Builders of small automatic machines need a compact actuator that clamps, ejects, feeds or lifts a part, then goes home by itself when the air is cut, even in an emergency stop. We want a single-acting pneumatic cylinder, pushing outward, with a 25 mm bore and 75 mm stroke.

It is held by its front end in a machine plate. The rear may stand against a wall, so nothing may connect there. Users have one air line and a 3/2 valve, and set the speed with their own flow controls. The air is filtered to 40 microns but not oiled, and nobody will grease the cylinder later.

The maker builds pneumatic components, buys bar and tube in stock sizes, and assembles by hand at benches. Other strokes of this bore will follow. It is a middle-priced catalogue product, so cost matters.

| Target or limit | Value |
|---|---|
| Yearly volume | 20,000 |
| Stroke | 75 mm, +1/0 |
| Air pressure | 0.2 to 1.0 MPa; proof 1.5 MPa |
| Net push at 0.5 MPa | at least 190 N over the whole stroke |
| Payload at 0.5 MPa | 11 kg, lifted along the axis on the user's guide |
| Top speed outward | 800 mm/s |
| Energy at either stop | 0.4 J |
| Return | unloaded, in any attitude, without air |
| Life | several million strokes |
| Temperature | -20 to 70 °C |
| Length as shipped, rod home | at most 260 mm |
| Room across, without the air fitting | at most 42 mm |
| Mass | at most 420 g |
| Mounting | M26 x 1.5 male thread, plate up to 5 mm thick |
| Rod end | M10 x 1.25 male thread |
| Air fitting | R 1/8 taper, from the side |

# The design

## What the air must overcome

A 25 mm bore has 491 mm², which gives 245 N at 0.5 MPa and 491 N at 1.0 MPa. I allow 7 N for seal drag under air, an estimate. To keep 190 N, the return device may take at most 245 - 7 - 190 = 48 N at full stroke.

At home it must still beat the moving parts' weight, about 1.5 N, and the seals' drag without air. I estimate that at 4 N greased and 10 N nearly dry, so it needs more than 11.5 N there.

The third load is the stop. With about 0.15 kg of moving parts, an energy of 0.4 J allows a load of 1.1 kg at 800 mm/s, or 11 kg at about 260 mm/s. Payload and top speed are therefore separate limits.

## Layout: where the length and mass go

| Choice | Option | Sized at the limits | Result |
|---|---|---|---|
| Return | compression spring round the rod | needs 50 mm at full stroke, 11 mm of it inside the piston | chosen |
| | tension spring behind the piston | 31 mm of coils and two 15 mm hooks add about 30 cm³ of air space to 37 cm³ swept | wastes air, saves no length |
| Cap joint | tube rolled into grooves | works with a 0.75 mm wall | chosen |
| | screwed caps | a 1 mm pitch cuts about 0.6 mm deep; a 1.5 mm steel wall adds 80 g, making about 450 g | too heavy |
| | tie rods | four rods and eight threaded ends per cylinder | too much bench work |
| Stops | elastic pads | take 0.4 J | chosen |
| | adjustable air cushions | a seal and needle screw at each end | not needed at this energy |

The rolled joint can't be opened. I accept a cylinder that is replaced, not repaired.

## A spring that fits between 11.5 and 48 N

The wire is 1.3 mm, the mean coil diameter 16.8 mm, with 23.5 active coils and a free length of 192 mm. Its rate is 81,500 x 1.3⁴ / (8 x 16.8³ x 23.5) = 0.26 N/mm. It works between 120.7 and 45.3 mm, so it gives 19 N at home and 38 N at full stroke.

So slender a spring bows. It has 2.8 mm to the rod and 3.4 mm to the bore, so it leans on the chromed rod first. Two acetal seats guide its ends. The rear one nests 11 mm deep in the piston, which saves that much body length.

The wire stress swings from about 400 to 830 MPa, so the spring must be shot-peened. I estimate a fatigue safety of 1.3 peened, and below 1 as coiled.

## Stopping without crushing the coils

If the coils closed first, they would take the full thrust. Instead the seats, each 25.05 mm long with its flange, meet sleeve to sleeve at 75.4 mm of travel and press on the front bumper. At home the piston lands on the rear one.

Each TPU bumper has three pads, 2.5 mm high, with 128 mm² in all. I estimate a peak of 1400 N and 1.4 mm of squash at 0.4 J with 1.0 MPa behind it. The sleeve tips bear on 74 mm², so they see 1400 / 74 = 19 MPa.

The gaps between the pads let air reach the piston's rim at the start. A closed ring could leave only its 12.4 mm bore under pressure: 121 mm² x 0.2 MPa = 24 N, against 19 N of spring plus drag.

## Barrel and rolled ends

Cold-drawn 304 tube is used at its drawn bore, cut to length for any stroke. At proof pressure the hoop stress is 1.5 x 25 / (2 x 0.75) = 25 MPa. Proof pressure pushes the rear cap off with 736 N, and a blow at the home stop with less than 1400 N, as no air is behind it; over a cone about 0.65 mm thick and 25 mm across, even 1400 N gives only some 27 MPa in tension. Bending in the cone is left to testing.

The tube is 26.5 mm outside, the width of the caps' collars.

## Guiding and sealing the rod

A lined bronze bush, 12 mm long, guides the rod in the front cap; a split acetal ring guides the piston. Their centres are 150 mm apart at home and 75 mm at full stroke. Side loads belong on the user's guide.

The rod is chromed C45. Its spanner flats start 3.5 mm ahead of the nose at home, so they never touch the wiper. At the 7.7 mm thread relief, 1400 N gives 30 MPa.

The piston seal has two folds that take up its squeeze, because ordinary seal pressure would eat the spring's small margin.

## Air in, air out

The supply enters the rear cap's side through a 3 mm hole. At 800 mm/s the air there moves at 491 / 7.1 x 0.8 = 55 m/s, which is modest. The spring room breathes through an equal hole and a filtered plug in the front cap. That port has only 4.7 mm of full thread, because a deeper one would run into the rod's passage; it takes the plug, not a hose fitting.

The supply port is parallel Rp 1/8, which accepts R 1/8 taper fittings. One hose serves the cylinder; there are no cables.

## Pieces and how they are made

| Piece | Material | Process and what it asks |
|---|---|---|
| Caps | aluminium 6061-T6 | turned from bar, flats milled, ports tapped, anodised |
| Barrel | stainless steel 304 | tube sawn, faced, given lead-ins and polished; ends rolled at assembly |
| Rod | steel C45 | turned, flats milled, ground, hard chromed |
| Piston | aluminium 6061-T6 | turned; grooves and socket in one chucking |
| Piston and rod seals | NBR | compression moulded |
| Wear ring, spring seats | acetal | injection moulded, gates sunk on flats |
| Bumpers | TPU | injection moulded, one shape for both ends |
| Spring | spring steel | coiled, peened, preset, phosphated |
| Mounting nut | steel C10C | cold formed, tapped, zinc plated |
| Vent body and grille | acetal | injection moulded; body thread chased |
| Thread cover | TPE | injection moulded |

Bought parts are the bush, three O-rings, M6 x 12 piston screw, thin M10 x 1.25 nut and filter disc.

## Closing the stack at the bench

1. Fit bush, rod seal, bumper and O-ring to the front cap; bumper and O-ring to the rear cap.
2. Push the rod in from the front, tapered end first, so its thread never passes the seal. A fork on the flats holds it.
3. Add seat, spring and seat over a guide pin, then the piston with its seals. Tighten the screw to 4 N·m with threadlocker.
4. Slide on the straight barrel and rear cap, line up the ports, clamp and roll both ends.
5. Fit vent plug, nuts and thread cover.

The barrel mouths open to 26 mm before rolling, so the seals enter without being cut. Grease is for life; only the vent plug, nuts and cover come off.

## Check against the brief

| Target | Verdict |
|---|---|
| Stroke | 75.4 mm as drawn, and by estimate 75.9 mm with the front pads pressed at 1.0 MPa; that leaves 0.1 mm below the 76 mm limit, so it isn't shown until the pieces' tolerances are added up and the pads' stiffness measured; if it runs over, pads or overtravel must change |
| Pressure | working range met on estimated drag: about 53 N remains at 0.2 MPa and full stroke; proof to be tested |
| Push at 0.5 MPa | 245 - 38 - 7 = 200 N on estimated drag, too close to 190 N to call met; drag under air, also nearly dry, must prove to be under 17 N, or the seals or spring must change |
| Payload | met: 200 N against 108 N of load |
| Speed, stop energy | to be tested |
| Return | met on estimated drag, but not yet shown in the cold; only 7 N spare when nearly dry, so cold starts need testing: above about 17 N of drag at -20 °C, the spring or seals need redesign |
| Life, temperature | to be tested |
| Length | met: 233.2 mm with cover |
| Room across | met: 37.8 mm at worst, nut corner to vent top |
| Mass | met by estimate: 370 g |
| Mounting | met: 5 mm plate and 8 mm nut on a 14 mm nose |
| Rod end, air fitting | met: M10 x 1.25 male; Rp 1/8 in the rear cap's side, 7.4 mm of full thread |
| Volume | processes suit 20,000 a year |
| Cost | not costed |

The weak spots are my trade-offs. The return is too weak to pull a load. Spring life depends on peening; an unpeened one would need roughly 8 mm more body, which the length limit allows. The full payload at 800 mm/s carries 3.5 J, far above the rating, so the user must set the flow controls.

design.py (build123d, millimetres) builds the pieces and their assembly, and ends with product, the parts list, where each made piece names the folder of its shop programs. Its other words: bodies: what moves as one, the first standing still; joins: how the copies of a body hold; joints: a tree, each at 0 in the pose drawn; flexible: thin and springy; stops: copies that meet at the end of a range; springs: their two ends; order: each copy with the way it comes from, and how far; show: about six seconds of the product at work; stands: false if it is held, hung or bolted down; mounted: what a wall, door or bench holds; set: formed after fitting; yearly: how many are made in a year; spec: the ratings, loads, sizes and flows of such a product; drives: what moves each axis; tools: tool points with their payload.

FILE: design.py
"""Single-acting push cylinder, 25 mm bore, 75 mm stroke, flat tail.

Air at the rear port drives the rod out; a spring round the rod brings it home. Each piece is built along its own Z.
The cylinder lies along Y with its ports up and the rod home; stations are measured from the rear face.
"""
import math

from build123d import *


# Main sizes
BORE = 25
STROKE = 75
OVERTRAVEL = 0.4  # puts the stops inside the stroke's +1/0, whatever the pieces scatter
BODY_L = 187  # rear face to mounting shoulder
ROD_OUT = 45  # mounting shoulder to rod tip
EDGE = 0.2  # broken edges
LEAD, SMALL_LEAD = 0.5, 0.3  # lead-in chamfers, on thick and on thin walls
SEAL_LEAD = 20  # degrees, on the ends that pass a seal
DRILL_POINT = 140
DRAFT = 0.6  # degrees, on mouldings

# Caps: Z runs from the body's inner face toward the barrel, the port looks along X
CAP_D = 33.5
CAP_AF = 30  # four flats for a 30 mm spanner
REAR_L = 15
FRONT_L = 14.5
COLLAR_L = 0.5  # as wide as the barrel, whose end stops on it
SPIGOT_D, SPIGOT_L = BORE - 0.04, 9
SPIGOT_LEAD = 1
CAP_RING_D, CORD = 22, 1.5  # O-ring 22 x 1.5 in each rolled joint
CORD_DEPTH, CORD_GROOVE_W = 1.2, 2  # squeezes a cord by a fifth
CAP_RING_Z = 6.2
CONE_Z = 4.4  # top of the groove's slope
REAR_WAY_D, REAR_WAY_L = 5, 18.5  # air way from the port to the piston
POCKET_D, POCKET_L = 12, 7  # clears the piston screw's head even with the pads squashed flat
FRONT_WAY_D = 12.4  # air way round the rod to the vent

# Ports: ISO 7-1 Rp 1/8, 28 threads an inch, for R (PT) 1/8 taper fittings.
PORT_D, PORT_PITCH = 9.728, 0.907
PORT_MINOR = 8.62  # the thread seals on its crests, which ISO 7-1 holds to 8.495 to 8.637
PORT_SINK_D = 10.3
PORT_IN = 7.5  # from the body's outer face
SUPPLY_THREAD_L = 7.4  # full thread, for the longest R 1/8 that ISO 7-1 allows
VENT_THREAD_L = 4.7  # full thread in the front port, which only takes the vent plug
TAP_LEAD, TAP_ROOM = 1.8, 1.5  # a bottoming tap's two unfinished threads, and the room under its tip
ORIFICE_D = 3

# Nose: M26 x 1.5 for the mounting plate, foot or flange
NOSE_D, NOSE_PITCH, NOSE_L = 26, 1.5, 14
NOSE_CHAMFER = 1.1
NOSE_RELIEF_D, NOSE_RELIEF_W = 23.7, 2.5
MOUTH_D, MOUTH_L = 12.5, 1.5  # lip that keeps the rod seal in
GLAND_D, GLAND_W = 15, 4  # rod seal's groove
LAND_D, LAND_L = 10.8, 1  # between rod seal and bush
BUSH_D, BUSH_L = 12, 12  # ISO 3547 bush 10 x 12 x 12 in an H7 seat
BUSH_PRESS = 0.05

# Barrel: cold-drawn tube, used at its drawn bore; each end is rolled down a cone into its cap's groove
BARREL_D = 26.5
NECK_D = 23.8
NECK_WALL = 0.8  # rolling thickens the wall a little
NECK_Z, KNEE_Z = 1.5, 4  # foot and top of the cone, from the cap's face
ROLL_R = 1  # the roller's edge
CREASE_H, CREASE_L = 0.3, 0.2  # the step that it leaves at the top of the cone
BARREL_LEAD = 1.4  # before rolling it opens the bore to 26, over the piston seal's 25.8 and the O-rings' 25.6

# Rod: M10 x 1.25 end for the JIS rod joints
ROD_D, ROD_PITCH = 10, 1.25
ROD_THREAD_L = 22  # tip to shoulder
ROD_GROUND_D = ROD_D - 0.06  # f8 once it is chromed
ROD_CREST_D = ROD_GROUND_D  # the thread is 6g, and no wider than the journal
ROD_CHAMFER = 1
ROD_RELIEF_D, ROD_RELIEF_W = 7.7, 2
ROD_AF, ROD_FLAT_L = 7.9, 5.5  # for an 8 mm spanner
ROD_TURN = 60
ROD_LEAD = 1.2
SCREW_D, SCREW_PITCH, SCREW_L = 6, 1, 12  # ISO 4762 M6 x 12
SCREW_HEAD_D, SCREW_HEAD_H, SCREW_KEY, SCREW_SOCKET = 10, 6, 5, 3.3
ROD_TAP_L, ROD_DRILL_L = 12, 15

# Piston: Z from its rear face
PISTON_D, PISTON_L = 24.3, 20  # the wear ring stands 0.2 proud of it
SEAL_ROOT_D, SEAL_GROOVE_W, SEAL_Z = 18, 2.65, 4.5
WEAR_ROOT_D, WEAR_GROOVE_W, WEAR_Z = 21.75, 4.15, 11.5  # leaves the ring 0.25 of play in the bore
SCREW_HOLE_D = 6.6
WEB = 3  # clamped between screw head and rod
SEAT_BORE_D, SEAT_BORE_L = 19.3, 11

# Seals, wear ring and bumpers
SEAL_W, SEAL_H, SEAL_R = 2.2, 3.9, 0.4  # two-way piston seal of Z section, drawn free; squeezed 10% once fitted
SEAL_PRESS = 0.1  # its beads stand this far over the bore before it is stretched on the groove's root
FOLD_W, FOLD_FLOOR_W, FOLD_DEPTH, FOLD_R = 0.8, 0.4, 1.2, 0.2  # two folds take the squeeze: without air it presses with under 20 N
FOLD_PITCH, GREASE_R = 1.2, 0.3
CUP_L, CUP_PLAY, CUP_HOLLOW = 3.8, 0.15, 1.8  # rod seal, a U-cup with a wiper
LIP_T, WIPER_L = 0.9, 1.4
ROD_LIP_PRESS, GLAND_LIP_PRESS = 0.15, 0.3  # drawn free; squeezed 15% once fitted
WEAR_W, WEAR_T, WEAR_GAP = 4, 1.5, 1.5
WEAR_FLAT = 0.7  # across the gap: sinks the gate's vestige below the running face
BUMPER_D, BUMPER_BORE, BUMPER_T = 18.8, 12.4, 3  # TPU 90 Shore A, about 1000 N/mm with its pads
BUMPER_RIM_D, BUMPER_RIM_T, BUMPER_GROOVE_W = 20, 1, 1.1  # snaps behind a lip in the cap
PADS, PAD_H, PAD_GAP = 3, 2.5, 3  # the air passes between the pads

# Return spring: 0.26 N/mm, 19 N at home and 38 N at full stroke, where the wire bears 39% of its strength.
# It is shot-peened, so that its swing from 400 to 830 MPa has a safety of 1.3 over millions of strokes.
# Against it stand 1.5 N of weight with the rod down and the seals' drag without air: 4 N greased, 10 N nearly dry.
# It bows between its seats and leans on the chromed rod; coiled to EN 15800 grade 1, it stays off the bore.
WIRE, SPRING_D, COILS, SPRING_FREE = 1.3, 18.1, 23.5, 192
FLANGE_D, FLANGE_T = 19, 2.4  # spring seats, whose sleeves meet at full stroke
SLEEVE_D, SLEEVE_BORE, SLEEVE_ROOT_R = 15, 10.3, 0.4  # their tips bear on 74 mm2
GATE_FLAT = 0.6  # sinks the gate's vestige below the flange's rim, clear of the piston's recess

# Nuts
NUT_CHAMFER = 30  # degrees
FLAT_UP = 30  # degrees, turns a flat of the hexagon up
MOUNT_NUT_AF, MOUNT_NUT_T = 31.7, 8  # for a 32 mm spanner
MOUNT_NUT_FACE_D = MOUNT_NUT_AF - 2 * EDGE
MOUNT_NUT_GAP = 1  # it stands this far off the shoulder until a plate is put between
ROD_NUT_AF, ROD_NUT_T = 17, 5  # DIN 439 M10 x 1.25
ROD_NUT_FACE_D, ROD_NUT_CORNER_R = 15.6, 2  # its bearing face, and the corners as cold forming leaves them

# Vent plug: a filter disc under a grille that is welded in by ultrasound.
# Its R 1/8 shank is cut parallel, so the head seats on the cap in place of the taper
VENT_D, VENT_H, VENT_RIM = 13, 4.5, 1
SCALLOPS, SCALLOP_R, SCALLOP_DEPTH, SCALLOP_FOOT_R = 10, 2, 0.55, 0.8
VENT_SHANK_L, VENT_BORE = VENT_THREAD_L + LEAD, 5.5
VENT_RELIEF_D, VENT_RELIEF_W = 8.4, 1.9  # the thread is chased after moulding and runs out here
GRILLE_D = 10
GRILLE_T = 0.8
SEAM = 0.15  # each side of the ring round the grille
GRILLE_PLAY = 0.1  # in the pocket's mouth, which centres it
SHEAR, SHEAR_H = 0.3, 1  # oversize and height of the band that melts in the weld, drawn as moulded
SLOTS_D, SLOT_W, BAR_W, SLOT_R = 7.4, 1.8, 0.8, 0.5
GRILLE_TURN = -4
FILTER_D, FILTER_T, FILTER_PLAY = 8, 2, 0.2

# Thread cover
COVER_D, COVER_L, COVER_R = 12.2, 17.5, 1.5
COVER_BORE, COVER_TOP = 9.85, 1.2  # grips the thread

# Stations and the sizes that follow from them
AXIS_Z = MOUNT_NUT_AF / 2
FRONT_Y = BODY_L - FRONT_L
TIP_Y = BODY_L + ROD_OUT
BARREL_L = FRONT_Y - REAR_L - 2 * COLLAR_L
GROOVE_D = NECK_D - 2 * NECK_WALL
COLLAR_D = BARREL_D
REAR_PORT_DEPTH = SUPPLY_THREAD_L + TAP_LEAD + TAP_ROOM
FRONT_PORT_DEPTH = VENT_THREAD_L + TAP_LEAD + TAP_ROOM
BUMPER_Z = SPIGOT_L - BUMPER_T
NOSE_Z = -FRONT_L - NOSE_L
GLAND_Z = NOSE_Z + MOUTH_L + GLAND_W
BUSH_Z = GLAND_Z + LAND_L
SEAT_Z = PISTON_L - SEAT_BORE_L
ROD_RING_Z = (WEB + SEAT_Z) / 2
PISTON_Y = REAR_L + SPIGOT_L + PAD_H
ROD_Y = PISTON_Y + WEB
ROD_L = TIP_Y - ROD_Y
ROD_SHOULDER_Z = ROD_L - ROD_THREAD_L
REAR_SEAT_Y = PISTON_Y + SEAT_Z
FRONT_SEAT_Y = FRONT_Y - SPIGOT_L - PAD_H
TRAVEL = STROKE + OVERTRAVEL
SEAT_L = (FRONT_SEAT_Y - REAR_SEAT_Y - TRAVEL) / 2
GATE_X = FLANGE_D / 2 - GATE_FLAT
SPRING_L = FRONT_SEAT_Y - REAR_SEAT_Y - 2 * FLANGE_T
COVER_Y = TIP_Y + COVER_TOP - COVER_L
VENT_Y = BODY_L - PORT_IN
PORT_Z = AXIS_Z + CAP_AF / 2
GRILLE_H = GRILLE_T + FILTER_T
SEAL_BORE = BORE + 2 * SEAL_PRESS - 2 * SEAL_H
WEAR_D = WEAR_ROOT_D + 2 * WEAR_T
WEAR_GATE_X = WEAR_D / 2 - WEAR_FLAT
GRILLE_OUT_D = GRILLE_D - GRILLE_PLAY
SHEAR_D = GRILLE_OUT_D - SHEAR

UP = (Align.CENTER, Align.CENTER, Align.MIN)
DOWN = (Align.CENTER, Align.CENTER, Align.MAX)


def slope(length, degrees):
    return length * math.tan(math.radians(degrees))


def half_section(*corners):
    """A half section to revolve about Z, from its corners (diameter, z)."""
    with BuildSketch(Plane.XZ) as section:
        with BuildLine():
            Polyline([(d / 2, z) for d, z in corners], close=True)
        make_face()
    return section.sketch


def band(inner_d, outer_d, z, width):
    """The half section of a ring or groove that starts at z."""
    return half_section((inner_d, z), (outer_d, z), (outer_d, z + width), (inner_d, z + width))


def drilled(d, mouth_z, depth, way):
    """The half section of a blind hole with its drill point; way is -1 for one that runs down."""
    floor = mouth_z + way * depth
    return half_section((0, mouth_z), (d, mouth_z), (d, floor), (0, floor + way * slope(d / 2, 90 - DRILL_POINT / 2)))


def rims(builder, d, *heights):
    """The circular edges about Z of that diameter at those heights."""
    circles = builder.edges().filter_by(GeomType.CIRCLE)
    return [e for e in circles if abs(2 * e.radius - d) < 1e-3 and any((e.arc_center - Vector(0, 0, z)).length < 1e-3 for z in heights)]


def cap_blank(length, port_depth):
    """What both caps share: body with four flats, port, spigot for the rolled joint and the bumper's seat."""
    with BuildPart() as cap:
        Cylinder(CAP_D / 2, length, align=DOWN)
        chamfer(rims(cap, CAP_D, 0, -length), EDGE)
        Box(CAP_AF, CAP_AF, length, align=DOWN, mode=Mode.INTERSECT)
        # Collar, the groove that the barrel is rolled into, and the spigot with its lead-in
        revolve(half_section((0, 0), (COLLAR_D, 0), (COLLAR_D, COLLAR_L), (GROOVE_D, COLLAR_L), (GROOVE_D, NECK_Z), (SPIGOT_D, CONE_Z),
                             (SPIGOT_D, SPIGOT_L - SPIGOT_LEAD), (SPIGOT_D - 2 * slope(SPIGOT_LEAD, SEAL_LEAD), SPIGOT_L), (0, SPIGOT_L)), Axis.Z)
        revolve(band(BORE - 2 * CORD_DEPTH, BORE, CAP_RING_Z - CORD_GROOVE_W / 2, CORD_GROOVE_W), Axis.Z, mode=Mode.SUBTRACT)
        # Bumper's recess, undercut for its rim
        revolve(band(0, BUMPER_D, BUMPER_Z, BUMPER_T), Axis.Z, mode=Mode.SUBTRACT)
        revolve(band(0, BUMPER_RIM_D, BUMPER_Z, BUMPER_GROOVE_W), Axis.Z, mode=Mode.SUBTRACT)
        chamfer(rims(cap, BUMPER_D, SPIGOT_L), SMALL_LEAD)
        # Port with a flat floor and the orifice to the middle
        with Locations(Plane((CAP_AF / 2, 0, PORT_IN - length), z_dir=(1, 0, 0))):
            Cylinder(PORT_D / 2, port_depth - TAP_ROOM, align=DOWN, mode=Mode.SUBTRACT)
            Cylinder(PORT_MINOR / 2, port_depth, align=DOWN, mode=Mode.SUBTRACT)
            Cylinder(ORIFICE_D / 2, CAP_AF / 2, align=DOWN, mode=Mode.SUBTRACT)
            Cone(PORT_MINOR / 2, PORT_SINK_D / 2, (PORT_SINK_D - PORT_MINOR) / 2, align=DOWN, mode=Mode.SUBTRACT)
    return cap.part


def make_rear_cap():
    with BuildPart() as cap:
        add(cap_blank(REAR_L, REAR_PORT_DEPTH))
        revolve(drilled(POCKET_D, SPIGOT_L, POCKET_L, -1), Axis.Z, mode=Mode.SUBTRACT)
        revolve(drilled(REAR_WAY_D, SPIGOT_L, REAR_WAY_L, -1), Axis.Z, mode=Mode.SUBTRACT)
    return cap.part


def make_front_cap():
    with BuildPart() as cap:
        add(cap_blank(FRONT_L, FRONT_PORT_DEPTH))
        # Threaded nose with its relief
        revolve(band(0, NOSE_D, NOSE_Z, NOSE_L), Axis.Z)
        chamfer(rims(cap, NOSE_D, NOSE_Z), NOSE_CHAMFER)
        revolve(band(NOSE_RELIEF_D, NOSE_D, -FRONT_L - NOSE_RELIEF_W, NOSE_RELIEF_W), Axis.Z, mode=Mode.SUBTRACT)
        # From the nose inward: mouth, seal groove, land, bush seat with its lead-in, air way
        revolve(half_section((0, NOSE_Z), (MOUTH_D, NOSE_Z), (MOUTH_D, GLAND_Z - GLAND_W), (GLAND_D, GLAND_Z - GLAND_W), (GLAND_D, GLAND_Z),
                             (LAND_D, GLAND_Z), (LAND_D, BUSH_Z), (BUSH_D, BUSH_Z), (BUSH_D, BUSH_Z + BUSH_L),
                             (FRONT_WAY_D, BUSH_Z + BUSH_L + LEAD), (FRONT_WAY_D, SPIGOT_L), (0, SPIGOT_L)), Axis.Z, mode=Mode.SUBTRACT)
        chamfer(rims(cap, MOUTH_D, NOSE_Z), LEAD)
    return cap.part


def make_barrel():
    """The tube as rolled onto the caps."""
    neck, knee = NECK_Z - COLLAR_L, KNEE_Z - COLLAR_L
    end = [(BORE, CONE_Z - COLLAR_L), (GROOVE_D, neck), (GROOVE_D + 2 * slope(BARREL_LEAD, SEAL_LEAD), 0),
           (NECK_D, 0), (NECK_D, neck), (BARREL_D - 2 * CREASE_H, knee - CREASE_L), (BARREL_D, knee)]
    with BuildPart() as barrel:
        revolve(half_section(*end, *[(d, BARREL_L - z) for d, z in reversed(end)]), Axis.Z)
        fillet(rims(barrel, NECK_D, neck, BARREL_L - neck), ROLL_R)
    return barrel.part


def make_rod():
    thread_z = ROD_SHOULDER_Z + ROD_RELIEF_W
    with BuildPart() as rod:
        revolve(half_section((0, 0), (ROD_GROUND_D - 2 * slope(ROD_LEAD, SEAL_LEAD), 0), (ROD_GROUND_D, ROD_LEAD), (ROD_GROUND_D, ROD_SHOULDER_Z),
                             (ROD_RELIEF_D, ROD_SHOULDER_Z), (ROD_RELIEF_D, thread_z), (ROD_CREST_D, thread_z), (ROD_CREST_D, ROD_L), (0, ROD_L)), Axis.Z)
        chamfer(rims(rod, ROD_CREST_D, ROD_L), ROD_CHAMFER)
        chamfer(rims(rod, ROD_GROUND_D, ROD_SHOULDER_Z), LEAD)
        # Spanner flats
        with Locations((0, 0, ROD_SHOULDER_Z)), PolarLocations(ROD_AF / 2, 2):
            Box(ROD_D, ROD_D, ROD_FLAT_L, align=(Align.MIN, Align.CENTER, Align.MAX), mode=Mode.SUBTRACT)
        # Tapped hole for the piston screw
        revolve(drilled(SCREW_D - SCREW_PITCH, 0, ROD_DRILL_L, 1), Axis.Z, mode=Mode.SUBTRACT)
        Cylinder(SCREW_D / 2, ROD_TAP_L, align=UP, mode=Mode.SUBTRACT)
        chamfer(rims(rod, SCREW_D, 0), EDGE)
    return rod.part


def make_piston():
    with BuildPart() as piston:
        Cylinder(PISTON_D / 2, PISTON_L, align=UP)
        chamfer(rims(piston, PISTON_D, 0, PISTON_L), LEAD)
        for root_d, width, z in ((SEAL_ROOT_D, SEAL_GROOVE_W, SEAL_Z), (WEAR_ROOT_D, WEAR_GROOVE_W, WEAR_Z)):
            revolve(band(root_d, PISTON_D, z - width / 2, width), Axis.Z, mode=Mode.SUBTRACT)
        # From the rear: hole through the web, socket for the rod, recess for the spring seat
        revolve(half_section((0, 0), (SCREW_HOLE_D, 0), (SCREW_HOLE_D, WEB), (ROD_D, WEB),
                             (ROD_D, SEAT_Z), (SEAT_BORE_D, SEAT_Z), (SEAT_BORE_D, PISTON_L), (0, PISTON_L)), Axis.Z, mode=Mode.SUBTRACT)
        revolve(band(0, ROD_D + 2 * CORD_DEPTH, ROD_RING_Z - CORD_GROOVE_W / 2, CORD_GROOVE_W), Axis.Z, mode=Mode.SUBTRACT)
        chamfer(rims(piston, SCREW_HOLE_D, 0), EDGE)
        chamfer(rims(piston, ROD_D, SEAT_Z) + rims(piston, SEAT_BORE_D, PISTON_L), LEAD)
    return piston.part


def make_piston_seal():
    """The outer fold opens to the rear, where the air gets under the beads and presses them out."""
    with BuildSketch() as fold:
        Polygon((-FOLD_W / 2, 0), (FOLD_W / 2, 0), (FOLD_FLOOR_W / 2, FOLD_DEPTH), (-FOLD_FLOOR_W / 2, FOLD_DEPTH), align=None)
        fillet(fold.vertices().group_by(Axis.Y)[-1], FOLD_R)
    with BuildPart() as seal:
        with BuildSketch(Plane.XZ):
            with Locations(((SEAL_BORE + SEAL_H) / 2, 0)):
                RectangleRounded(SEAL_H, SEAL_W, SEAL_R)
            with Locations(Location((SEAL_BORE / 2 + FOLD_PITCH, SEAL_W / 2), 180), (SEAL_BORE / 2 + 2 * FOLD_PITCH, -SEAL_W / 2)):
                add(fold.sketch, mode=Mode.SUBTRACT)
            # Grease groove between the two sealing beads
            with Locations((SEAL_BORE / 2 + SEAL_H, 0)):
                Circle(GREASE_R, mode=Mode.SUBTRACT)
        revolve(axis=Axis.Z)
    return seal.part


def make_rod_seal():
    """Z runs outward from the tips of the cup's lips."""
    inner_lip, outer_lip = ROD_D - 2 * ROD_LIP_PRESS, GLAND_D + 2 * GLAND_LIP_PRESS
    inner_heel, outer_heel = ROD_D + 2 * CUP_PLAY, GLAND_D - 2 * CUP_PLAY
    with BuildPart() as seal:
        revolve(half_section((inner_lip, 0), (outer_lip, 0), (outer_heel, CUP_HOLLOW), (outer_heel, CUP_L), (inner_heel + 2 * LIP_T, CUP_L),
                             (inner_lip + 2 * LIP_T, CUP_L + WIPER_L), (inner_lip, CUP_L + WIPER_L), (inner_heel, CUP_L), (inner_heel, CUP_HOLLOW)), Axis.Z)
        revolve(half_section((inner_lip + 2 * LIP_T, 0), (outer_lip - 2 * LIP_T, 0), (outer_heel - 2 * LIP_T, CUP_HOLLOW), (inner_heel + 2 * LIP_T, CUP_HOLLOW)),
                Axis.Z, mode=Mode.SUBTRACT)
    return seal.part


def make_wear_ring():
    with BuildPart() as ring:
        revolve(band(WEAR_ROOT_D, WEAR_D, -WEAR_W / 2, WEAR_W), Axis.Z)
        chamfer(rims(ring, WEAR_D, -WEAR_W / 2, WEAR_W / 2), SMALL_LEAD)
        Box(BORE, WEAR_GAP, WEAR_W, align=(Align.MIN, Align.CENTER, Align.CENTER), mode=Mode.SUBTRACT)
        # Flat for the gate, at the ends, which don't bend when the ring is opened
        with Locations((WEAR_GATE_X, 0, 0)):
            Box(WEAR_FLAT, WEAR_D, WEAR_W, align=(Align.MIN, Align.CENTER, Align.CENTER), mode=Mode.SUBTRACT)
    return ring.part


def make_bumper():
    with BuildPart() as bumper:
        revolve(band(BUMPER_BORE, BUMPER_RIM_D, 0, BUMPER_RIM_T), Axis.Z)
        chamfer(rims(bumper, BUMPER_RIM_D, 0), LEAD)
        revolve(band(BUMPER_BORE, BUMPER_D, 0, BUMPER_T), Axis.Z)
        with BuildSketch(Plane.XY.offset(BUMPER_T)):
            Circle(BUMPER_D / 2)
            Circle(BUMPER_BORE / 2, mode=Mode.SUBTRACT)
            with PolarLocations(BUMPER_D / 2, PADS):
                Rectangle(BUMPER_D / 2, PAD_GAP, mode=Mode.SUBTRACT)
        extrude(amount=PAD_H)
    return bumper.part


def make_spring_seat():
    tip_d = SLEEVE_D - 2 * slope(SEAT_L - FLANGE_T - LEAD, DRAFT)
    with BuildPart() as seat:
        revolve(half_section((SLEEVE_BORE + 2 * slope(SEAT_L, DRAFT), 0), (FLANGE_D, 0), (FLANGE_D, FLANGE_T), (SLEEVE_D, FLANGE_T), (tip_d, SEAT_L - LEAD),
                             (tip_d - 2 * slope(LEAD, SEAL_LEAD), SEAT_L), (SLEEVE_BORE, SEAT_L)), Axis.Z)
        fillet(rims(seat, SLEEVE_D, FLANGE_T), SLEEVE_ROOT_R)
        chamfer(rims(seat, SLEEVE_BORE + 2 * slope(SEAT_L, DRAFT), 0), LEAD)
        # Flat for the gate
        with Locations((GATE_X, 0, 0)):
            Box(GATE_FLAT, FLANGE_D, FLANGE_T, align=(Align.MIN, Align.CENTER, Align.MIN), mode=Mode.SUBTRACT)
    return seat.part


def make_spring():
    # The room that the coils fill with the rod home
    with BuildPart() as spring:
        revolve(band(SPRING_D - 2 * WIRE, SPRING_D, 0, SPRING_L), Axis.Z)
    return spring.part


def make_bush():
    with BuildPart() as bush:
        revolve(band(ROD_D, BUSH_D + BUSH_PRESS, 0, BUSH_L), Axis.Z)
        chamfer(rims(bush, BUSH_D + BUSH_PRESS, 0, BUSH_L) + rims(bush, ROD_D, 0, BUSH_L), SMALL_LEAD)
    return bush.part


def o_ring(d):
    with BuildPart() as ring:
        Torus((d + CORD) / 2, CORD / 2)
    return ring.part


def make_cap_o_ring():
    return o_ring(CAP_RING_D)


def make_rod_o_ring():
    return o_ring(ROD_D)


def make_piston_screw():
    with BuildPart() as screw:
        Cylinder(SCREW_HEAD_D / 2, SCREW_HEAD_H, align=UP)
        Cylinder(SCREW_D / 2, SCREW_L, align=DOWN)
        chamfer(rims(screw, SCREW_HEAD_D, SCREW_HEAD_H) + rims(screw, SCREW_D, -SCREW_L), LEAD)
        with BuildSketch(Plane.XY.offset(SCREW_HEAD_H)):
            RegularPolygon(SCREW_KEY / 2, 6, major_radius=False)
        extrude(amount=-SCREW_SOCKET, mode=Mode.SUBTRACT)
    return screw.part


def nut_outline(across, thick, face_d):
    """Points (diameter, z) of the double cone that chamfers a nut's hexagon."""
    corner_d = across / math.cos(math.radians(30))
    drop = slope((corner_d - face_d) / 2, NUT_CHAMFER)
    return [(face_d, 0), (corner_d, drop), (corner_d, thick - drop), (face_d, thick)]


def thin_nut(across, thick, d, face_d, corner_r=0):
    with BuildPart() as nut:
        with BuildSketch() as hexagon:
            RegularPolygon(across / 2, 6, major_radius=False)
            if corner_r:
                fillet(hexagon.vertices(), corner_r)
        extrude(amount=thick)
        revolve(half_section((0, 0), *nut_outline(across, thick, face_d), (0, thick)), Axis.Z, mode=Mode.INTERSECT)
        Cylinder(d / 2, thick, align=UP, mode=Mode.SUBTRACT)
        chamfer(rims(nut, d, 0, thick), LEAD)
    return nut.part


def make_mounting_nut():
    return thin_nut(MOUNT_NUT_AF, MOUNT_NUT_T, NOSE_D, MOUNT_NUT_FACE_D)


def make_rod_nut():
    return thin_nut(ROD_NUT_AF, ROD_NUT_T, ROD_D, ROD_NUT_FACE_D, ROD_NUT_CORNER_R)


def make_vent_body():
    """Z = 0 is the face that seats on the cap."""
    floor, top_d = VENT_H - GRILLE_H, VENT_D - 2 * slope(VENT_H, DRAFT)
    foot_r = SCALLOP_R - slope(VENT_H - VENT_RIM, DRAFT)
    with BuildPart() as scallop:
        Cone(foot_r, SCALLOP_R, VENT_H - VENT_RIM, align=UP)
        fillet(rims(scallop, 2 * foot_r, 0), SCALLOP_FOOT_R)
    with BuildPart() as body:
        Cone(VENT_D / 2, top_d / 2, VENT_H, align=UP)
        Cylinder(PORT_D / 2, VENT_SHANK_L, align=DOWN)
        chamfer(rims(body, PORT_D, -VENT_SHANK_L), LEAD)
        revolve(band(VENT_RELIEF_D, PORT_D, -VENT_RELIEF_W, VENT_RELIEF_W), Axis.Z, mode=Mode.SUBTRACT)
        fillet(rims(body, VENT_RELIEF_D, 0, -VENT_RELIEF_W), SMALL_LEAD)
        # Pocket for the grille and the air way down the shank
        revolve(half_section((0, VENT_H), (GRILLE_D, VENT_H), (GRILLE_D, floor + SHEAR_H + LEAD), (SHEAR_D, floor + SHEAR_H), (SHEAR_D, floor), (VENT_BORE, floor),
                             (VENT_BORE + 2 * slope(floor + VENT_SHANK_L, DRAFT), -VENT_SHANK_L), (0, -VENT_SHANK_L)), Axis.Z, mode=Mode.SUBTRACT)
        chamfer(rims(body, GRILLE_D, VENT_H), SEAM)
        fillet(rims(body, SHEAR_D, floor), SMALL_LEAD)
        fillet(rims(body, top_d, VENT_H), EDGE)
        # Finger scallops, down to a plain rim
        with Locations((0, 0, VENT_RIM)), PolarLocations(VENT_D / 2 - SCALLOP_DEPTH + SCALLOP_R, SCALLOPS, start_angle=180 / SCALLOPS):
            add(scallop.part, mode=Mode.SUBTRACT)
    return body.part


def make_vent_grille():
    """A cup that holds the filter, with three slots in its top."""
    with BuildPart() as grille:
        Cylinder(GRILLE_OUT_D / 2, GRILLE_H, align=UP)
        Cylinder((FILTER_D + FILTER_PLAY) / 2, FILTER_T, align=UP, mode=Mode.SUBTRACT)
        fillet(rims(grille, FILTER_D + FILTER_PLAY, FILTER_T), EDGE)
        chamfer(rims(grille, GRILLE_OUT_D, 0) + rims(grille, FILTER_D + FILTER_PLAY, 0), SMALL_LEAD)
        chamfer(rims(grille, GRILLE_OUT_D, GRILLE_H), SEAM)
        with BuildSketch(Plane.XY.offset(FILTER_T)) as slots:
            Circle(SLOTS_D / 2)
            Rectangle(SLOTS_D, SLOT_W + 2 * BAR_W, mode=Mode.SUBTRACT)
            fillet([v for v in slots.vertices() if abs(v.X) > SLOT_W], SLOT_R)
            SlotOverall(SLOTS_D, SLOT_W)
        extrude(amount=GRILLE_T, mode=Mode.SUBTRACT)
    return grille.part


def make_vent_filter():
    # The air passes through its pores, which are not drawn
    with BuildPart() as disc:
        Cylinder(FILTER_D / 2, FILTER_T, align=UP)
    return disc.part


def make_thread_cover():
    top_d, depth = COVER_D - 2 * slope(COVER_L, DRAFT), COVER_L - COVER_TOP
    floor_d = COVER_BORE - 2 * slope(depth, DRAFT)
    with BuildPart() as cover:
        Cone(COVER_D / 2, top_d / 2, COVER_L, align=UP)
        fillet(rims(cover, top_d, COVER_L), COVER_R)
        Cone(COVER_BORE / 2, floor_d / 2, depth, align=UP, mode=Mode.SUBTRACT)
        fillet(rims(cover, floor_d, depth), LEAD)
        chamfer(rims(cover, COVER_BORE, 0), LEAD)
    return cover.part


def station(y, way=1, turn=0):
    """On the axis at y, with the piece's Z toward the rod's tip (way 1) or the tail (-1) and its X up."""
    return Location(Plane((0, y, AXIS_Z), x_dir=(0, 0, 1), z_dir=(0, way, 0))) * Rot(0, 0, turn)


def on_axis(y):
    return [0, y, AXIS_Z]


def thread(male, d, pitch, start, end):
    return {"male": male, "d": d, "pitch": pitch, "from": start, "to": end}


def port_thread(length, depth):
    return thread(False, PORT_D, PORT_PITCH, [CAP_AF / 2, 0, PORT_IN - length], [CAP_AF / 2 - depth + TAP_ROOM, 0, PORT_IN - length])


if __name__ == "__main__":
    bumper, cap_o_ring, spring_seat = make_bumper(), make_cap_o_ring(), make_spring_seat()
    vent = Location((0, VENT_Y, PORT_Z))
    pocket = vent * Location((0, 0, VENT_H - GRILLE_H), GRILLE_TURN)
    assembly = Compound(children=[
        station(REAR_L) * make_rear_cap(),  # Rear cap-1
        station(REAR_L + CAP_RING_Z) * cap_o_ring,  # Cap O-ring-1
        station(REAR_L + BUMPER_Z) * bumper,  # Bumper-1
        station(REAR_L + COLLAR_L) * make_barrel(),  # Barrel-1
        station(FRONT_Y, -1) * make_front_cap(),  # Front cap-1
        station(FRONT_Y - CAP_RING_Z) * cap_o_ring,  # Cap O-ring-2
        station(FRONT_Y - BUMPER_Z, -1) * bumper,  # Bumper-2
        station(FRONT_Y - BUSH_Z, -1) * make_bush(),  # Bush-1
        station(FRONT_Y - GLAND_Z + GLAND_W - CUP_L) * make_rod_seal(),  # Rod seal-1
        station(BODY_L + MOUNT_NUT_GAP, turn=FLAT_UP) * make_mounting_nut(),  # Mounting nut-1
        vent * make_vent_body(),  # Vent body-1
        pocket * make_vent_filter(),  # Vent filter-1
        pocket * make_vent_grille(),  # Vent grille-1
        station(PISTON_Y) * make_piston(),  # Piston-1
        station(PISTON_Y + SEAL_Z) * make_piston_seal(),  # Piston seal-1
        station(PISTON_Y + WEAR_Z, turn=90) * make_wear_ring(),  # Wear ring-1
        station(PISTON_Y + ROD_RING_Z) * make_rod_o_ring(),  # Rod O-ring-1
        station(PISTON_Y, -1) * make_piston_screw(),  # Piston screw-1
        station(ROD_Y, turn=ROD_TURN) * make_rod(),  # Rod-1
        station(REAR_SEAT_Y) * spring_seat,  # Spring seat-1
        station(REAR_SEAT_Y + FLANGE_T) * make_spring(),  # Spring-1
        station(FRONT_SEAT_Y, -1) * spring_seat,  # Spring seat-2
        station(COVER_Y - ROD_NUT_T, turn=FLAT_UP) * make_rod_nut(),  # Rod nut-1
        station(COVER_Y) * make_thread_cover(),  # Thread cover-1
    ])

FORE, AFT, ABOVE, BELOW = [0, 1, 0], [0, -1, 0], [0, 0, 1], [0, 0, -1]

product = {
    "name": "Single-acting pneumatic cylinder 25 x 75",
    "yearly": 20000,  # an estimate for this bore, whose strokes share caps, piston and seals
    "pieces": {
        "Rear cap": {"folder": "rear_cap", "material": "aluminium 6061-T6", "finish": "aluminium", "threads": [port_thread(REAR_L, REAR_PORT_DEPTH)]},
        "Front cap": {"folder": "front_cap", "material": "aluminium 6061-T6", "finish": "aluminium",
                      "threads": [port_thread(FRONT_L, FRONT_PORT_DEPTH), thread(True, NOSE_D, NOSE_PITCH, [0, 0, NOSE_Z], [0, 0, -FRONT_L - NOSE_RELIEF_W])]},
        "Barrel": {"folder": "barrel", "material": "stainless steel 304", "finish": "stainless steel", "set": True},
        "Rod": {"folder": "rod", "material": "steel C45", "finish": "chrome",
                "threads": [thread(True, ROD_D, ROD_PITCH, [0, 0, ROD_L], [0, 0, ROD_SHOULDER_Z + ROD_RELIEF_W]), thread(False, SCREW_D, SCREW_PITCH, [0, 0, 0], [0, 0, ROD_TAP_L])]},
        "Piston": {"folder": "piston", "material": "aluminium 6061-T6", "finish": "aluminium"},
        "Piston seal": {"folder": "piston_seal", "material": "rubber NBR", "finish": "black rubber"},
        "Rod seal": {"folder": "rod_seal", "material": "rubber NBR", "finish": "black rubber"},
        "Wear ring": {"folder": "wear_ring", "material": "acetal (POM)", "finish": "white plastic", "flexible": True},
        "Bumper": {"folder": "bumper", "material": "TPU", "finish": "#d9b45a plastic"},
        "Spring seat": {"folder": "spring_seat", "material": "acetal (POM)", "finish": "white plastic"},
        "Spring": {"folder": "spring", "material": "spring steel", "finish": "steel"},
        "Mounting nut": {"folder": "mounting_nut", "material": "cold-heading steel C10C", "finish": "zinc steel",
                         "threads": [thread(False, NOSE_D, NOSE_PITCH, [0, 0, 0], [0, 0, MOUNT_NUT_T])]},
        "Vent body": {"folder": "vent_body", "material": "acetal (POM)", "finish": "#85837f plastic",
                      "threads": [thread(True, PORT_D, PORT_PITCH, [0, 0, -VENT_SHANK_L], [0, 0, -VENT_RELIEF_W])]},
        "Vent grille": {"folder": "vent_grille", "material": "acetal (POM)", "finish": "#85837f plastic"},
        "Thread cover": {"folder": "thread_cover", "material": "TPE", "finish": "#12307a plastic"},
        "Vent filter": {"bought": "porous sintered polyethylene air filter disc 8 x 2, 40 micron", "material": "HDPE", "finish": "#a3a19c plastic", "grams": 0.06},
        "Bush": {"bought": "PTFE-lined bronze plain bearing bush ISO 3547 10 x 12 x 12", "material": "phosphor bronze", "finish": "bronze", "grams": 3.3},
        "Cap O-ring": {"bought": f"ORING {CAP_RING_D}x{CORD}", "material": "rubber NBR"},
        "Rod O-ring": {"bought": f"ORING {ROD_D}x{CORD}", "material": "rubber NBR"},
        "Piston screw": {"bought": f"ISO4762 M{SCREW_D}x{SCREW_L}"},
        "Rod nut": {"bought": "thin hexagon nut DIN 439 M10 x 1.25, 17 across flats", "material": "steel", "finish": "zinc steel", "grams": 6.5,
                    "threads": [thread(False, ROD_D, ROD_PITCH, [0, 0, 0], [0, 0, ROD_NUT_T])]},
    },
    # Both nuts run on their threads and lock only against the user's plate and rod joint; the cover is pulled off before use.
    "bodies": {
        "cylinder": ["Barrel-1", "Rear cap-1", "Front cap-1"],
        "rod": ["Rod-1", "Piston-1", "Piston seal-1", "Wear ring-1", "Rod O-ring-1", "Piston screw-1", "Spring seat-1", "Rod nut-1", "Thread cover-1"],
    },
    "joins": [
        ["Barrel-1", "Rear cap-1", "crimp"], ["Barrel-1", "Front cap-1", "crimp"],
        ["Bush-1", "Front cap-1", "press"], ["Rod seal-1", "Front cap-1", "snap"],
        ["Bumper-1", "Rear cap-1", "snap"], ["Bumper-2", "Front cap-1", "snap"],
        ["Piston seal-1", "Piston-1", "snap"], ["Wear ring-1", "Piston-1", "snap"],  # stretched and sprung into their grooves
        ["Piston screw-1", "Rod-1", "glue"],  # screwed in with threadlocker to 4 N m, the rod held by its flats
        ["Vent grille-1", "Vent body-1", "weld"], ["Thread cover-1", "Rod-1", "press"],
    ],
    "joints": [{"name": "stroke", "type": "slide", "on": "cylinder", "moves": "rod", "at": on_axis(BODY_L), "axis": FORE, "range": [0, TRAVEL]}],
    "stops": [
        {"joint": "stroke", "at": 0, "between": ["Piston-1", "Bumper-1"]},
        {"joint": "stroke", "at": TRAVEL, "between": ["Spring seat-1", "Spring seat-2"]},
    ],
    "springs": [{"copy": "Spring-1", "from": ["rod", on_axis(REAR_SEAT_Y + FLANGE_T)], "to": ["cylinder", on_axis(FRONT_SEAT_Y - FLANGE_T)]}],
    # Supply: air at 0.2 to 1.0 MPa from an outside 3/2 valve to the rear port; there are no electrics.
    # When the valve exhausts, on a stop or a power cut, the spring brings the rod home.
    # 491 mm2 give 245 N at 0.5 MPa and 491 N at 1.0 MPa; the spring takes 38 N of that and the greased seals about 7.
    # The ratings hold outward only: homeward there is just the spring's 38 to 19 N
    "drives": [{"joint": "stroke", "by": ["Barrel-1", "Piston-1"], "rated": 200, "peak": 446, "speed": 800}],
    # Speed and payload are separate limits, as on any cylinder with plain bumpers. The allowed kinetic energy at either stop is 0.4 J:
    # a load of 1.1 kg at 800 mm/s, or the full payload at 260 mm/s, set both ways by the user's flow controls.
    # With the thrust of 1.0 MPa behind it, such a blow is 1400 N: it squashes a bumper by 1.4 mm and puts 19 MPa on the sleeves' tips.
    # The payload is lifted along the axis on the user's own guide; it never hangs sideways on the rod
    "tools": [{"on": "Rod-1", "at": on_axis(TIP_Y), "payload_kg": 11}],
    # Seals and bore are greased. The rod enters the head from the front, its tapered piston end first, so that thread and flats never
    # pass the wiper or the bush. A fork on its flats then keeps it at its home place, and takes the screw's torque. Spring and seats
    # are pushed on over a guide pin in the rod's tapped hole, and the last seat is held by its flange while the piston goes on.
    # The barrel is still straight then: both ends are rolled after the tail is in, with the stack clamped and the ports in line
    "order": [
        {"group": "tail", "steps": [
            {"put": ["Rear cap-1"]},
            {"put": ["Bumper-1"], "from": FORE, "travel": 10},
            {"put": ["Cap O-ring-1"], "from": FORE, "travel": 10}]},
        {"group": "head", "steps": [
            {"put": ["Front cap-1"]},
            {"put": ["Bush-1"], "from": AFT, "travel": 40},
            {"put": ["Rod seal-1"], "from": FORE, "travel": 10},
            {"put": ["Bumper-2"], "from": AFT, "travel": 10},
            {"put": ["Cap O-ring-2"], "from": AFT, "travel": 10}]},
        {"group": "piston", "steps": [
            {"put": ["Piston-1"]},
            {"put": ["Rod O-ring-1"], "from": FORE, "travel": 15},
            {"put": ["Wear ring-1"], "from": AFT, "travel": 20},
            {"put": ["Piston seal-1"], "from": AFT, "travel": 12}]},
        {"group": "vent", "steps": [
            {"put": ["Vent grille-1"]},
            {"put": ["Vent filter-1"], "from": BELOW, "travel": 8},
            {"put": ["Vent body-1"], "from": BELOW, "travel": 10}]},
        {"put": ["@head"]},
        {"put": ["Rod-1"], "from": FORE, "travel": 180},
        {"put": ["Spring seat-2"], "from": AFT, "travel": 140},
        {"put": ["Spring-1"], "from": AFT, "travel": 140},
        {"put": ["Spring seat-1"], "from": AFT, "travel": 40},
        {"put": ["@piston"], "from": AFT, "travel": 25},
        {"put": ["Piston screw-1"], "from": AFT, "travel": 25},
        {"put": ["Barrel-1"], "from": AFT, "travel": 170},
        {"put": ["@tail"], "from": AFT, "travel": 20},
        {"put": ["@vent"], "from": ABOVE, "travel": 15},
        {"put": ["Mounting nut-1"], "from": FORE, "travel": 55},
        {"put": ["Rod nut-1"], "from": FORE, "travel": 30},
        {"put": ["Thread cover-1"], "from": FORE, "travel": 25},
    ],
    "show": [
        {"move": {"stroke": TRAVEL}, "seconds": 1.5}, {"move": {"stroke": TRAVEL}, "seconds": 0.8}, {"move": {"stroke": 0}, "seconds": 1.5},
        {"move": {"stroke": TRAVEL}, "seconds": 0.7}, {"move": {"stroke": TRAVEL}, "seconds": 0.5}, {"move": {"stroke": 0}, "seconds": 1},
    ],
    "stands": False,
    "mounted": ["Front cap-1"],
    "spec": {
        "size": [TIP_Y + COVER_TOP, None, None],
        "grams": 370,
        "mates": [["Front cap-1", "M26x1.5"], ["Rod-1", "M10x1.25"], ["Rear cap-1", "Rp1/8"]],
        "work": [{"drive": "stroke", "by": "fluid", "out": "stroke", "travel": STROKE, "newtons": 190, "rated": 245}],
        "loads": [{"in": "Barrel-1", "bar": 15}, {"joint": "stroke", "newtons": 1400}],  # proof pressure, and the allowed blow on a stop
        "flows": [
            {"of": "air", "bar": 10, "in": [0, PORT_IN, PORT_Z - 1], "out": [0, PISTON_Y - PAD_H / 2, AXIS_Z + (BUMPER_D + BORE) / 4], "bore": 2.5},  # supply port to piston
            {"of": "air", "bar": 0.5, "in": [0, BODY_L / 2, AXIS_Z + BORE / 2 - 2], "out": [0, VENT_Y, PORT_Z], "bore": 2.5},  # spring room to vent filter
        ],
    },
}
